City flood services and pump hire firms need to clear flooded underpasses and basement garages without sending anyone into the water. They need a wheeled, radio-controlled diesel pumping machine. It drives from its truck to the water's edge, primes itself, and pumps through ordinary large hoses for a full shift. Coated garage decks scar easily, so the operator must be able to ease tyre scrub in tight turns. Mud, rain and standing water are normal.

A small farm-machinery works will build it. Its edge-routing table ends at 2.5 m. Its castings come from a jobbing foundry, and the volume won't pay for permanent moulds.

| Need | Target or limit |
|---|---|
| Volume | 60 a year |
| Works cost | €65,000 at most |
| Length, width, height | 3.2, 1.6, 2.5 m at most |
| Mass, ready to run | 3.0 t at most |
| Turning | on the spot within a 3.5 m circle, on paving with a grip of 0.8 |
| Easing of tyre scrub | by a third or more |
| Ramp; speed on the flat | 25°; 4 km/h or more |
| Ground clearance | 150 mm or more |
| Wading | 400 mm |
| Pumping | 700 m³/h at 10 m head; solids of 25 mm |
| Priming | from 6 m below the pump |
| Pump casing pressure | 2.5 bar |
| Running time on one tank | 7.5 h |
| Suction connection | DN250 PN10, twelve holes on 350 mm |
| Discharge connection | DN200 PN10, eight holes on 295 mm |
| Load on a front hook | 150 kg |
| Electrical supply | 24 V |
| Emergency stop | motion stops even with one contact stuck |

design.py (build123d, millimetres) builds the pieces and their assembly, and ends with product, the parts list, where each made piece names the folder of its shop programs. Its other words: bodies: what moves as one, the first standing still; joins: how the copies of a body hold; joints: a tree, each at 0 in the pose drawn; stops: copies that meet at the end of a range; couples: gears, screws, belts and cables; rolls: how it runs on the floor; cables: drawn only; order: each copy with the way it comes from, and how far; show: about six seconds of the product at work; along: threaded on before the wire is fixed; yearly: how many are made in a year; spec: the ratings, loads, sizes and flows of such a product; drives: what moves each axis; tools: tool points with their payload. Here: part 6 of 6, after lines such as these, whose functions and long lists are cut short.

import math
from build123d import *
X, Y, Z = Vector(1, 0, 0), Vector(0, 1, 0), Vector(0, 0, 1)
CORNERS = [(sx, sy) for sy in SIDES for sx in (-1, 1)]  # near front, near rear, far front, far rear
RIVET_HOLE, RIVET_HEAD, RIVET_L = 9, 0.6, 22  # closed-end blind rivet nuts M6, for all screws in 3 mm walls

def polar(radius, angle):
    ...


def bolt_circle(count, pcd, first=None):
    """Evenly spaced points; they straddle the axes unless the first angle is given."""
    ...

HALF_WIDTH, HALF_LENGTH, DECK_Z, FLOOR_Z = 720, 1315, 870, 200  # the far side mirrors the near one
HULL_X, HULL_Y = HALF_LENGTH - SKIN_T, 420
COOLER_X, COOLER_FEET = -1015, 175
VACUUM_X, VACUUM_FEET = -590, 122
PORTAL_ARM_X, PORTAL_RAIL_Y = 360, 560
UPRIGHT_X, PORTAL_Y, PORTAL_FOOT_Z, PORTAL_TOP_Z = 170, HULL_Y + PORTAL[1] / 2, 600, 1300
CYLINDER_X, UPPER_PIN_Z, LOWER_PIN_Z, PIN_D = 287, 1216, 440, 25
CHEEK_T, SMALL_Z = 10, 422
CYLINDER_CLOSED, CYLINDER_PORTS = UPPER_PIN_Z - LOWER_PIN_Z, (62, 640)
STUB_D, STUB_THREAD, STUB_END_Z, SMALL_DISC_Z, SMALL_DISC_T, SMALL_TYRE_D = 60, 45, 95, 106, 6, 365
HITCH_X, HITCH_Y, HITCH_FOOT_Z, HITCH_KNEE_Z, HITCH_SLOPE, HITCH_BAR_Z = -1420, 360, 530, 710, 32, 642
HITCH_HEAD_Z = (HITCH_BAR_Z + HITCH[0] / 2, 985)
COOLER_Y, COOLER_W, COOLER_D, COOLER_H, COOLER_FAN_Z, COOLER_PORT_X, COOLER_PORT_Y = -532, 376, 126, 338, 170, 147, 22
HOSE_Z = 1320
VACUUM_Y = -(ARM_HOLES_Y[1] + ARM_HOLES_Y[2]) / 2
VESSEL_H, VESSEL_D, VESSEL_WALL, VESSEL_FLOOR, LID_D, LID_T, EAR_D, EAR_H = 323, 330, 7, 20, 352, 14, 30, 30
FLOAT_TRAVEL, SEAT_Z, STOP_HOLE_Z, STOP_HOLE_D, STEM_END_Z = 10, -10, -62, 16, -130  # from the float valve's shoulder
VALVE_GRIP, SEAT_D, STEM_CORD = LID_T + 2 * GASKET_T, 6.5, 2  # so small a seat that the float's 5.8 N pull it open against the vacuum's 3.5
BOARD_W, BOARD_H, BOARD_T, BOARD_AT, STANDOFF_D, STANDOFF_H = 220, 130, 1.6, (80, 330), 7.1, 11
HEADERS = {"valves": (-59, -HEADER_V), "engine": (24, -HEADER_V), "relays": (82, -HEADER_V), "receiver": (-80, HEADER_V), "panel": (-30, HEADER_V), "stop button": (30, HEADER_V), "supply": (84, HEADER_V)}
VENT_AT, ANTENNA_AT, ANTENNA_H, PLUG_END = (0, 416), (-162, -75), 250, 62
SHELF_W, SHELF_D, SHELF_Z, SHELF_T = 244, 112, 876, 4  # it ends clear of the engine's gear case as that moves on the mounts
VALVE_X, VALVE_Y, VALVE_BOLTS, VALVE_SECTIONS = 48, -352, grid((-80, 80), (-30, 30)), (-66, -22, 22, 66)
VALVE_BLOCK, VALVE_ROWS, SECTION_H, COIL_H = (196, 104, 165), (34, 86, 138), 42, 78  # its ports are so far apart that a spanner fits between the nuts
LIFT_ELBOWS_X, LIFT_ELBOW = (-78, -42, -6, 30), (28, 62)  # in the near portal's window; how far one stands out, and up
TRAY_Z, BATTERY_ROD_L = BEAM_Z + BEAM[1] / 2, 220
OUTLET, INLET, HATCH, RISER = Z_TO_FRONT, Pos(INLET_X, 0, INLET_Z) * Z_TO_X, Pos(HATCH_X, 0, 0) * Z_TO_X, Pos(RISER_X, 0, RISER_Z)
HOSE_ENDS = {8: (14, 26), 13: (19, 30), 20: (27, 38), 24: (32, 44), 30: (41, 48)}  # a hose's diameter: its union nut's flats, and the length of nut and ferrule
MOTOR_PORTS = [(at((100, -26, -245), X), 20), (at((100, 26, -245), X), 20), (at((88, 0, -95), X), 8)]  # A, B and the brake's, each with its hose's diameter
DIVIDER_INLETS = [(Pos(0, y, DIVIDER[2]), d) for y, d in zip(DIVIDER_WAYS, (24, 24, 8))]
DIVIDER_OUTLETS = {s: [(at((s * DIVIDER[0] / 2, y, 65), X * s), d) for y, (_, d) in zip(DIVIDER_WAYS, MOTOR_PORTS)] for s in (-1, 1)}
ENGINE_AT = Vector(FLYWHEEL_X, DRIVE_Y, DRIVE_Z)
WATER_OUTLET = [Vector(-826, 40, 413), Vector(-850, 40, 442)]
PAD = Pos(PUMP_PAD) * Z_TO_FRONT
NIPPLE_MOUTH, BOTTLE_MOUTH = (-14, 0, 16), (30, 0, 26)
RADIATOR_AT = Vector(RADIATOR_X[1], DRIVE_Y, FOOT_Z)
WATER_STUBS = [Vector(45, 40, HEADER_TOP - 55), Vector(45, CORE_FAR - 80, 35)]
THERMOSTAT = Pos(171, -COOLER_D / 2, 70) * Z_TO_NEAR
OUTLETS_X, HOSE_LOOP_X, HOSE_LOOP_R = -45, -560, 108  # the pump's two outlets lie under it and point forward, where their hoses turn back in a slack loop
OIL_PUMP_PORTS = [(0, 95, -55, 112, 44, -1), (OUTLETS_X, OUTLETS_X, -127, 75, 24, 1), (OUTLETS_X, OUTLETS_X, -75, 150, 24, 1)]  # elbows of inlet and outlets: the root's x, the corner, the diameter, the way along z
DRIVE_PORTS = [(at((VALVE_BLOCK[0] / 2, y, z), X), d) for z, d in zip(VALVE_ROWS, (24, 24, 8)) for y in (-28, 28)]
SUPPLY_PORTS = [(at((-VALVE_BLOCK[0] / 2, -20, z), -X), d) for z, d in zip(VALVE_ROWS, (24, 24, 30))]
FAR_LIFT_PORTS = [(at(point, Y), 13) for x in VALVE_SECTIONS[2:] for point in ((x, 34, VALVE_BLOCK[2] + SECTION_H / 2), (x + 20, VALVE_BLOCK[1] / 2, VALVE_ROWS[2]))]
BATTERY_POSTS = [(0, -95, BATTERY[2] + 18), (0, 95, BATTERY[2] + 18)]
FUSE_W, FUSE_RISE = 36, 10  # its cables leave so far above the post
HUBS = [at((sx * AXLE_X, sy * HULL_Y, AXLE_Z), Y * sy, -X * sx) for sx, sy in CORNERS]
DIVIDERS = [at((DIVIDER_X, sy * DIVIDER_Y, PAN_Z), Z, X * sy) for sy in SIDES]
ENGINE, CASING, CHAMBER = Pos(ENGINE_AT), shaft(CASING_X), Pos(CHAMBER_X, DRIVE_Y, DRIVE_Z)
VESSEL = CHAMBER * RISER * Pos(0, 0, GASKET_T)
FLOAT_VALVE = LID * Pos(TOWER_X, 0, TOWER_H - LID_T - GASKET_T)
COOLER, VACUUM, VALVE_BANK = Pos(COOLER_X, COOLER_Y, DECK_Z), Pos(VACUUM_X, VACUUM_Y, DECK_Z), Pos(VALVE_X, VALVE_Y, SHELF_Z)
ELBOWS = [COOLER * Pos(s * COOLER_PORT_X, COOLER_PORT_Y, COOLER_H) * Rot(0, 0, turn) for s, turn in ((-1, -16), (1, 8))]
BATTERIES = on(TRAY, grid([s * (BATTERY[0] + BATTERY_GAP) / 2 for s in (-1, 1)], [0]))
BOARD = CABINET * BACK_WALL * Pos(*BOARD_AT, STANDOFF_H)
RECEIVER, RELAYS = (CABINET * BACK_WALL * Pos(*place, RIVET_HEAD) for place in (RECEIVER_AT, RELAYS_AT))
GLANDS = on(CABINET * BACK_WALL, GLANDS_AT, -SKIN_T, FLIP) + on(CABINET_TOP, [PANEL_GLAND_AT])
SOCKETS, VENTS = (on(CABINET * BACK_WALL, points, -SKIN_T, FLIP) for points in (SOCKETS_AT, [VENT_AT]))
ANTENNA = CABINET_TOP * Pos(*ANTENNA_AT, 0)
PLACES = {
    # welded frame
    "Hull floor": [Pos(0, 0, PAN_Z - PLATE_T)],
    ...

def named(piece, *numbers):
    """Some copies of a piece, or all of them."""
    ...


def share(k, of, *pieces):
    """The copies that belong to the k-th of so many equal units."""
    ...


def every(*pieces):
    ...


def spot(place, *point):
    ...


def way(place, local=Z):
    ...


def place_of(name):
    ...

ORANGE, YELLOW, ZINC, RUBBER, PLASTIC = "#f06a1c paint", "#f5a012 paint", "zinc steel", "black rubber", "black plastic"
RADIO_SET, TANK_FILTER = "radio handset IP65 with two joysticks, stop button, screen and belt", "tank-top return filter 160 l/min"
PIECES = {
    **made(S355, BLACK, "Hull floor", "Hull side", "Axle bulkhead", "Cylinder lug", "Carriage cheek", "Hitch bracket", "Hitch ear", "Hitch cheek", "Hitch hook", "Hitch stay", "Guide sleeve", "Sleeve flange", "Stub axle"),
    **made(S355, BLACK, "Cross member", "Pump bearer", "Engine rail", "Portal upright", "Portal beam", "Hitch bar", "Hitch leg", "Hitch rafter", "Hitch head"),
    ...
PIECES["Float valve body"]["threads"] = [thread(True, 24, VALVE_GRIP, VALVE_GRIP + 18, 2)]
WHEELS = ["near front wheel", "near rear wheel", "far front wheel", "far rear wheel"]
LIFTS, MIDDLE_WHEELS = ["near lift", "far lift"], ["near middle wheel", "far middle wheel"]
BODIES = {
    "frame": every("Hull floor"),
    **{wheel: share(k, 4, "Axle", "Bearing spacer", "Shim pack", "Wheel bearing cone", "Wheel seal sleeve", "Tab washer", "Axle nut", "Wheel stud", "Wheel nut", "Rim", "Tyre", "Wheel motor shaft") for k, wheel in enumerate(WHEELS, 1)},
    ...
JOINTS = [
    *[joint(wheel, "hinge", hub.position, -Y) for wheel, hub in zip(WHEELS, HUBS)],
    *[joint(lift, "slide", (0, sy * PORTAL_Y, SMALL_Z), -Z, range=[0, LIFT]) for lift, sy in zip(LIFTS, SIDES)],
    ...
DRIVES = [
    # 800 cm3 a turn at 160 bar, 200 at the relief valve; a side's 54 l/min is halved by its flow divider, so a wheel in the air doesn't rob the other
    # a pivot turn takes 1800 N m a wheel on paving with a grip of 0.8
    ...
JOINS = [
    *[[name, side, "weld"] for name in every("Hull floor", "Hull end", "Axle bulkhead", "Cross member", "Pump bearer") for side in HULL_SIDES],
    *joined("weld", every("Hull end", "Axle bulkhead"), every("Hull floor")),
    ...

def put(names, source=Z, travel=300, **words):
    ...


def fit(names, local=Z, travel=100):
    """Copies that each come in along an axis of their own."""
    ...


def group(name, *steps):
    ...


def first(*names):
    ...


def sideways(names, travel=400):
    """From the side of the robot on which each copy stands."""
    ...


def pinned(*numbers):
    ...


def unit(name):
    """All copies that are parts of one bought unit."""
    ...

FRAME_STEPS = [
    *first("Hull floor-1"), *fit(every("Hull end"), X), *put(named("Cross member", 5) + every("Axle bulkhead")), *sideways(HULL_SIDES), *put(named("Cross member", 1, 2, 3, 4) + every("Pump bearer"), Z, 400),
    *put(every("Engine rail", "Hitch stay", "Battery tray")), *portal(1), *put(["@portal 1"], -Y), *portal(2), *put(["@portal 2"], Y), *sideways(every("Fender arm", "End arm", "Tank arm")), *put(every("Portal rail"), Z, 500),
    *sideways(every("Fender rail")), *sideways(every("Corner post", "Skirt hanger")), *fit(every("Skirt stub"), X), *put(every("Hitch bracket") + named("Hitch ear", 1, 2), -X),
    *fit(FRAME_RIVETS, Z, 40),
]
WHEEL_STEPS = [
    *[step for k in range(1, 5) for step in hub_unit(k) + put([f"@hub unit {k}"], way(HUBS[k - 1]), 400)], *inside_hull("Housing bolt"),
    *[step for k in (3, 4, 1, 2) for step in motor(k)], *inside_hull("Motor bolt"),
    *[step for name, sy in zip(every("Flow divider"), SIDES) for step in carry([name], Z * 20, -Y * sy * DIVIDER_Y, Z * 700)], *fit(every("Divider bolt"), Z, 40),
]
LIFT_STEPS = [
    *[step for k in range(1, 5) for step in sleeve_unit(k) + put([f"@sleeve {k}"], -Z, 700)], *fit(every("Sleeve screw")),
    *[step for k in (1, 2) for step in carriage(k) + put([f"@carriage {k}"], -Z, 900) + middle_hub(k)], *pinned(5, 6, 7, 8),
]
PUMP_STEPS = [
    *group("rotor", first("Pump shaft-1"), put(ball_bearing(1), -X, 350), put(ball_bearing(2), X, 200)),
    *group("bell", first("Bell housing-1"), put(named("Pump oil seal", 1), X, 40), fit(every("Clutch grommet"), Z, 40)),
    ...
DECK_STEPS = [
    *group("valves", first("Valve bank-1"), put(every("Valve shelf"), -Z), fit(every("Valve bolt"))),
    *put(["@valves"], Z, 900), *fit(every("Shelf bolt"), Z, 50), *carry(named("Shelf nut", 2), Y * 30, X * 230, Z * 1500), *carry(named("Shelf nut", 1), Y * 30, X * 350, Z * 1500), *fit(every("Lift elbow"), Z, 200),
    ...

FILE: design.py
OUTSIDE_STEPS = [
    *fit(every("Floor hatch")), *fit(every("Hatch screw"), Z, 30),
    *[step for k in range(1, 5) for step in put(share(k, 4, "Rim", "Tyre"), way(HUBS[k - 1]), 400)], *fit(every("Wheel nut")),
    *sideways(every("Skirt end")), *sideways(every("Skirt middle")), *put(named("Fender panel", 1, 3), -X), *put(named("Fender panel", 2, 4), X), *fit(every("Skirt screw")), *fit(every("Sign plate")),
    *group("hitch", first("Hitch bar-1"), sideways(every("Hitch leg")), put(every("Hitch head"), -X), put(every("Hitch rafter"), -X), put(every("Hitch cap")), put(every("Hitch hook")),
           put(named("Hitch ear", 3, 4), X), put(every("Hitch cheek"), -Z)),
    *put(["@hitch"], -X), *pinned(*range(9, 16)), *put(unit(RADIO_SET)),
]


# ---------------------------------------------------------------- hoses and cables: all lie on the frame
# The lesser end fittings, and the rubber-lined clips that hold them every 300 mm, are left out
def line(d, *corners, radius=None, finish=RUBBER):
    """A hose or cable along corners, bent as gently as they allow, up to a radius."""
    points = [Vector(*corner) for corner in corners]
    ways = [(b - a).normalized() for a, b in zip(points, points[1:])]
    wanted = [0, *((radius or 3.5 * d) * math.tan(math.radians(a.get_angle(b)) / 2) for a, b in zip(ways, ways[1:])), 0]
    room = [min(1, 0.98 * (points[k + 1] - points[k]).length / (wanted[k] + wanted[k + 1] + 1e-9)) for k in range(len(ways))]
    reach = [0, *(wanted[k] * min(room[k - 1], room[k]) for k in range(1, len(ways))), 0]
    stations = [(point, ahead) for k, ahead in enumerate(ways) for point in (points[k] + ahead * reach[k], points[k + 1] - ahead * reach[k + 1])]
    return {"d": d, "finish": finish, "through": [["frame", [round(c, 1) for c in point], [round(c, 3) for c in ahead]] for point, ahead in stations]}


def mouth(unit, port, beyond=0):
    """Where a hose leaves the ferrule on a unit's port, or a point so far straight on."""
    place, d = port
    return Vector(spot(unit * place, 0, 0, HOSE_ENDS[d][1] + beyond))


def pump_hose(start, port):
    """From the oil pump, which moves with the engine, to the valve bank on the frame: compact hose SAE 100R17 DN16, 210 bar."""
    end = mouth(VALVE_BANK, port)
    return line(port[1], start, (HOSE_LOOP_X, start.Y, start.Z), (HOSE_LOOP_X, end.Y, end.Z), end, radius=HOSE_LOOP_R)


def feed_hose(side, n):
    """From the rear end of the valve bank down to a side's flow divider; n: A, B or the brake's."""
    port, inlet = DRIVE_PORTS[2 * side + n if n < 2 else 4 + side], DIVIDER_INLETS[1 - n if n < 2 and not side else n]
    corner, end = mouth(VALVE_BANK, port, (80, 112)[side] if n < 2 else 160), mouth(DIVIDERS[side], inlet)
    high, low = [(640, 440), (640, 440), (385, 385), (440, 440), (475, 475), (505, 505)][3 * side + n]
    return line(port[1], mouth(VALVE_BANK, port), corner, (corner.X, corner.Y, high), *[(corner.X, -60, low)] * side, (end.X, end.Y, low), end)


def motor_hose(k, n):
    """From a flow divider to a motor's port."""
    sx, sy = CORNERS[k]
    divider, outlet, port = DIVIDERS[sy > 0], DIVIDER_OUTLETS[sx * sy][n], MOTOR_PORTS[n if n == 2 or sx == sy else 1 - n]
    start, end = mouth(divider, outlet), mouth(HUBS[k], port)
    return line(port[1], start, start + X * sx * 40, (start.X + sx * 190, end.Y, end.Z), end)


def cylinder_hose(sx, sy, port):
    """The near cylinders are fed from the portal's window and behind its uprights, the far ones across the bell housing."""
    z, loop = UPPER_PIN_Z - CYLINDER_PORTS[port], sx * (PORTAL_ARM_X + 24)
    start = [(sx * (CYLINDER_X + 42), sy * PORTAL_Y, z), (loop, sy * PORTAL_Y, z)]
    riser = (sx * 322, sy * (HULL_Y + 16))
    start += [(loop, sy * PORTAL_Y, 680), (*riser, 800)] if port else []
    if sy < 0:
        end = Vector(spot(PLACES["Lift elbow"][port if sx < 0 else 3 - port], 0, *LIFT_ELBOW[::-1]))
        y, level = 18 - HULL_Y, 1090 + 24 * port
        if port:
            start += [(*riser, level), (sx * 255, y, level)]
        elif sx < 0:
            start += [(loop, y, level)]
        else:
            start[1:] = [(472, -PORTAL_Y, z), (472, -440, 890), (350, -409, 890), (215, -409, 890), (215, y, level)]
        return line(13, *start, (end.X, y, level), (end.X, end.Y, level - 80), end, radius=90 if sx > 0 and not port else None)
    outlet, high = FAR_LIFT_PORTS[2 * (sx > 0) + port], 1185 - 20 * port
    x, y, z = mouth(VALVE_BANK, outlet, 45)
    rise = [(*riser, high - 110), (riser[0], 360, high)] if port else [(loop, 380, high)]
    return line(13, *start, *rise, (x, rise[-1][1], high), (x, y, high), (x, y, z), mouth(VALVE_BANK, outlet))


ELBOW_ENDS = [[spot(elbow, reach, 0, HOSE_Z - DECK_Z - COOLER_H) for reach in (105, 260)] for elbow in ELBOWS]
PUMP_MOUTHS = [Vector(spot(ENGINE * PAD, x, y, z + s * 30)) for _, x, y, z, _, s in OIL_PUMP_PORTS]
TOP_STUB, LOW_STUB = (RADIATOR_AT + stub for stub in WATER_STUBS)
BOTTLE_END, NIPPLE_END = Vector(spot(place_of("Oil bottle-1"), *BOTTLE_MOUTH)), Vector(spot(place_of("Oil nipple-1"), *NIPPLE_MOUTH))
HOSES = [
    line(30, *ELBOW_ENDS[0], (-640, -575, 1262), (-330, -378, 1215), mouth(VALVE_BANK, SUPPLY_PORTS[2], 127), mouth(VALVE_BANK, SUPPLY_PORTS[2]), radius=500),  # valve bank to cooler
    line(30, *ELBOW_ENDS[1], (-450, -440, 1300), (-220, -385, 1345), (110, -375, 1265), (400, -380, 1345), (560, -430, 1402), (675, -510, 1407), (764, -510, 1407), radius=500),  # cooler to return filter
    line(48, PUMP_MOUTHS[0], (85, -360, 820), (212, -215, 836), (407, -215, 946), (407, -440, 946)),  # tank to oil pump: bore 38, 1.6 m/s
    *[pump_hose(start, port) for start, port in zip(PUMP_MOUTHS[1:], SUPPLY_PORTS)],  # oil pump to valve bank
    *[feed_hose(side, n) for side in (0, 1) for n in range(3)],
    *[motor_hose(k, n) for k in range(4) for n in range(3)],
    *[cylinder_hose(sx, sy, port) for sx, sy in CORNERS for port in (0, 1)],
    line(38, TOP_STUB, TOP_STUB + X * 60, ENGINE_AT + WATER_OUTLET[1]), line(38, LOW_STUB, (-750, 120, LOW_STUB.Z), (-750, 120, 956)),  # coolant
    line(8, (-1160, 60, 1502), (-1242, 60, 1502), (-1242, -20, 1345), (-1242, -345, 1320), (-1159, -345, 1320), radius=60),  # overflow to the bottle
    line(8, BOTTLE_END, BOTTLE_END + X * 18, NIPPLE_END - X * 18, NIPPLE_END),  # the mechanical seal's oil
    *[line(10, (-853, 435 + s, 1671), (-728 + s, 435 + s, 1700), (-728 + s, 400, 900), (-728 + s, 392, 800), (-778 + s, 385, 740), (-778 + s, 385, 640), (-778 + s, -360, 640), (-778 + s, -360, 1055 + 2 * s), (-778 + s, -215, 1055 + 2 * s), (-710, -215, 1055 + 2 * s))
      for s in (-6, 6)],  # fuel, and its return
    line(12, (1071, -50, 2080), (1115, -50, 2080), (1115, 40, 2040), (1000, 135, 1830), (1000, 135, 700), (1000, -402, 700), (-495, -402, 700), (-495, -402, 1146), (-495, -542, 1146), finish="white plastic"),  # vacuum
]


def header(name, rise=60):
    """The last two corners of a cable whose plug goes into a socket on the board."""
    return [Vector(spot(BOARD, *HEADERS[name], z)) for z in (rise, BOARD_T + 12)]


def from_cabinet(outlet, d, lane, inside, *onward, aside=(0, 0)):
    """Out through a gland or a plug, down the hull's far side, and forward under the cross members; aside: its place in a bundle."""
    x, _, z = outlet.position
    start = (x, inside[0][1], z) if inside else spot(outlet, 0, 0, PLUG_END)
    shared = [start, (x, lane, z), (x, lane, 575), (onward[0][0], lane, 575), *onward[:-1]]
    return line(d, *inside[::-1], *[Vector(point) + Vector(aside[0], 0.7 * sum(aside) * (k > 0), aside[1]) for k, point in enumerate(shared)], onward[-1])


def to_board(socket, name, rise):
    """A loom inside the cabinet."""
    start, (corner, end) = Vector(spot(socket, 0, 0, -12)), header(name, rise)
    return line(12, start, (start.X, corner.Y, start.Z), corner, end)


RELAYS_X, RELAYS_TOP, POST_Z = RELAYS.position.X + 80, RELAYS.position.Z + 60, TRAY_Z + SHELF_T + BATTERY_POSTS[0][2]
PLUS_POST, MINUS_POST = (spot(battery, *BATTERY_POSTS[1]) for battery in BATTERIES)
LINK = [spot(battery, *BATTERY_POSTS[0]) for battery in BATTERIES]
COILS, COILS_Z = [(VALVE_X + x, VALVE_Y + y) for x in VALVE_SECTIONS for y in (-18, 18)], SHELF_Z + VALVE_BLOCK[2] + SECTION_H + COIL_H
CLUTCH_LEAD = [spot(place_of("Clutch grommet-1"), 0, 0, z) for z in (45, -42)]
MAIN_Z, RED_CABLE = GLANDS[0].position.Z, "red plastic"

# Rails and what they feed:
#   24 V main, two 12 V 60 Ah batteries, through the 200 A fuse on the plus post and the 300 A isolator: starter (35 mm2, its own solenoid), and the relay box (25 mm2, 80 A fuse).
#     The 55 A alternator charges the post through its own 80 A fuse (16 mm2), so the isolator never parts it from the batteries, and opening the isolator stops the engine.
#   24 V from the relay box: vacuum pump 23 A (relay, 40 A fuse, 2 x 6 mm2); cooler fan 4 A (relay, 10 A fuse, 2 x 1.5 mm2); driver board (15 A fuse, 4 x 1.5 mm2, 5 kW surge diode).
#   24 V auxiliary, on a 3 A fuse: receiver (serial link, coaxial cable to the antenna), panel (serial line), and the stop button's two contacts (4 x 0.75 mm2).
#     The first contact itself carries the fuel solenoid's 1 A (MOSFET, 2 x 1 mm2): the button stops the engine, and so the oil, whatever the board does.
#   24 V safe, 8 A at most, behind two 16 A relays in series, each with its coil on one of the button's contacts: eight valve coils of 1.5 A, four at a time, for the wheel
#     motors of each side and the two lifts (a MOSFET and 2 x 0.5 mm2 each; the wheels' with current sensing); clutch 2.7 A, only at a standstill, and throttle 1.2 A
#     (a MOSFET and 2 x 1 mm2 each); the three relay coils. The wheel brakes are released by oil from the valve bank, so they close when this rail drops.
#     The controller reads both contacts and the output of both relays; it tries each relay before a start, and after a stop it waits for a reset from the handset.
#   5 V, 0.1 A, from the board's 60 V step-down converter: microcontroller, tilt sensor, and the senders for speed, coolant, oil pressure and fuel.
WIRES = [
    line(13, Vector(PLUS_POST) + (FUSE_W / 2, 0, FUSE_RISE), (300, 375, 892), (360, 393, 892), (460, 393, 892), (540, 385, 892), (971, 385, 892), (971, 515, 900), (971, 515, 995), finish=RED_CABLE),  # battery fuse to isolator
    line(8, Vector(PLUS_POST) + (-FUSE_W / 2, 0, FUSE_RISE), (-520, 375, 892), (-520, 155, 1070), (-600, 155, 1070), finish=RED_CABLE),  # battery fuse to alternator
    line(13, LINK[0], (*LINK[0][:2], POST_Z + 50), (*LINK[1][:2], POST_Z + 50), LINK[1]),
    line(13, (MINUS_POST[0], 366, POST_Z - 9), (MINUS_POST[0], 290, POST_Z - 9), (350, 262, 920), (-20, 262, 920), (-20, 175, 920)),  # battery to engine block
    line(13, (971, 515, 1057), (971, 515, 1120), (971, 350, 1120), (971, 350, 575), (-200, 350, 575), (-200, 350, 900), (-200, 187.5, 900), finish=RED_CABLE),  # isolator to starter
    line(10, (971, 482, 1026), (971, 410, 1026), (950, 320, MAIN_Z), (888, 320, MAIN_Z), (888, 468, MAIN_Z), (RELAYS_X, 468, MAIN_Z), finish=RED_CABLE),  # isolator to relay box
    line(10, MINUS_POST, (*MINUS_POST[:2], POST_Z + 40), (560, 387, 918), (772, 387, 912), (772, 320, MAIN_Z), (838, 320, MAIN_Z), (838, 452, MAIN_Z), (RELAYS_X, 452, MAIN_Z)),  # relay box to battery
    from_cabinet(GLANDS[2], 12, 232, [(RELAYS_X, 468, 982)], (VACUUM_X, -395, 575), (VACUUM_X, -395, 1055), (VACUUM_X, VACUUM_Y + 25, 1055)),
    *[line(4, (x, VACUUM_Y - 25, 1058), (x, VACUUM_Y - 62, 1058), (x + 40, VACUUM_Y - 92, z), (-529, VACUUM_Y - 92, z), (-529, VACUUM_Y - 73, z), finish=colour)
      for x, z, colour in ((-604, 953, "yellow plastic"), (-592, 961, "blue plastic"))],  # the vacuum motor's own leads
    from_cabinet(GLANDS[3], 7, 300, [(RELAYS_X, 452, 982)], (-805, -395, 575), (-805, -395, 1045), (-805, -649, 1045), (COOLER_X + 54, -649, 1045)),  # cooler fan
    line(5, spot(COOLER * THERMOSTAT, 0, -24, 16), (-844, -611, 890), (-790, -611, 890), (-790, -649, 1036), (COOLER_X + 54, -649, 1036)),  # its thermostat, in series at the motor
    from_cabinet(GLANDS[4], 5, 288, [(RELAYS_X, 440, 1026)], (-240, 288, 900), (-240, 187.5, 900)),  # starter solenoid
    *[from_cabinet(SOCKETS[0], 4, 212, [], (350, -290, 575), (350, -290, COILS_Z + 35), (230, y, COILS_Z + 35), (x, y, COILS_Z + 35), (x, y, COILS_Z), aside=place)
      for (x, y), place in zip(COILS, [(0, 0), *bolt_circle(7, 9.4)])],  # valve coils
    from_cabinet(SOCKETS[1], 6, 262, [], (-300, 262, 1100), (-300, 62, 1100), aside=polar(6, 0)),  # throttle
    from_cabinet(SOCKETS[1], 6, 262, [], (-330, 262, 1100), (-330, 62, 1100), aside=polar(6, 72)),  # fuel solenoid
    from_cabinet(SOCKETS[1], 7, 262, [], (-380, 262, 1060), (-380, 62, 1060), aside=polar(6, 144)),  # the engine's senders
    from_cabinet(SOCKETS[1], 5, 262, [], (-700, 385, 700), (-700, 395, 900), (-700, 460, 1700), (-870, 485, 1672), (-870, 452, 1671), aside=polar(6, 216)),  # fuel sender
    from_cabinet(SOCKETS[1], 5, 262, [], (CLUTCH_LEAD[0][0], 262, 620), (*CLUTCH_LEAD[0][:2], 620), *CLUTCH_LEAD),  # clutch
    to_board(SOCKETS[0], "valves", 90), to_board(SOCKETS[1], "engine", 65),
    line(8, (556, 440, RELAYS_TOP), (556, 474, RELAYS_TOP + 60), *header("relays")),
    line(9, (580, 478 + RIVET_HEAD, 1000), (580, 520, 1000), *header("supply", 106)),
    line(6, (800, 458 + RIVET_HEAD, 1253), (800, 494, 1253), *header("receiver", 80)),
    line(5, (880, 458 + RIVET_HEAD, 1235), (880, 590, 1235), spot(ANTENNA, 0, 0, -16)),  # antenna
    line(6, (901, 515, 1256), (860, 515, 1256), (800, 540, 1256), *header("stop button", 126)),
    line(9, (618, 574, 1480), (618, 475, 1480), (618, 475, 1295), (668, 522, 1288), *header("panel", 65)),  # engine panel
]

product = {
    "name": "Wheeled flood drainage robot",
    "yearly": 60,
    "pieces": PIECES,
    "bodies": BODIES,
    "joins": JOINS,
    "joints": JOINTS,
    "drives": DRIVES,
    "stops": [
        {"joint": "float", "at": 0, "between": every("Stop pin", "Float valve body")},
        {"joint": "float", "at": FLOAT_TRAVEL, "between": every("Stem O-ring", "Float valve body")},
        {"joint": "check flap", "at": 0, "between": every("Check flap", "Check valve")},
    ],
    "couples": [{"follows": "engine fan", "drive": "pump", "between": every("Engine fan", "Crankshaft"), "belt": "Fan belt-1"}],
    "rolls": {"along": [-1, 0, 0], "wheels": [[wheel, tyre] for wheel, tyre in zip(WHEELS, every("Tyre"))]},
    "tools": [{"on": "Hitch hook-1", "at": [HITCH_X - 16, 0, HITCH_HEAD_Z[1] + CHEEK_T + 22], "payload_kg": 150}],
    "cables": HOSES + WIRES,
    "order": FRAME_STEPS + WHEEL_STEPS + LIFT_STEPS + PUMP_STEPS + DECK_STEPS + OUTSIDE_STEPS,
    "show": [
        {"move": {"roll": 1500}, "seconds": 2},
        {"move": {lift: SMALL_Z - SMALL_TYRE_D / 2 for lift in LIFTS}, "seconds": 1.5},
        {"move": {"pump": 1440, "cooler fan": 1440, "float": FLOAT_TRAVEL, "check flap": 45}, "seconds": 2.5, "steady": True},
    ],
    "spec": {
        "grams": 2700000,
        "size": [2830, 1440, 2200],
        "volts": 24,
        "run_hours": 7.5,  # the need: 104 l of diesel last 8.3 at 12.5 l/h; not on a charge
        "mates": [["Suction chamber-1", "PCD 350"], ["Discharge bend-2", "PCD 295"]],
        "loads": [{"on": "Hitch hook-1", "newtons": 1500, "way": [0, 0, -1]}, {"in": "Pump casing-1", "bar": 2.5}, {"joint": "pump", "newton_metres": 350}],
        "flows": [{"of": "water", "bar": 2.5, "in": spot(place_of("Suction chamber-1") * INLET, 0, 0, -10), "out": spot(place_of("Discharge bend-2"), 0, 0, 10),
                   "open": {"check flap": 50, "float": FLOAT_TRAVEL}, "shut": {"check flap": 0, "float": FLOAT_TRAVEL}, "bore": 40},  # the way between two vanes, for solids of 25
                  {"of": "air", "bar": 0.85, "in": spot(VESSEL, 0, 0, VESSEL_H / 2), "out": spot(FLOAT_VALVE, 0, 0, VALVE_GRIP + 15),  # 0.85 bar below the atmosphere, not above
                   "open": {"float": 0}, "shut": {"float": FLOAT_TRAVEL}, "bore": 6}],
    },
}
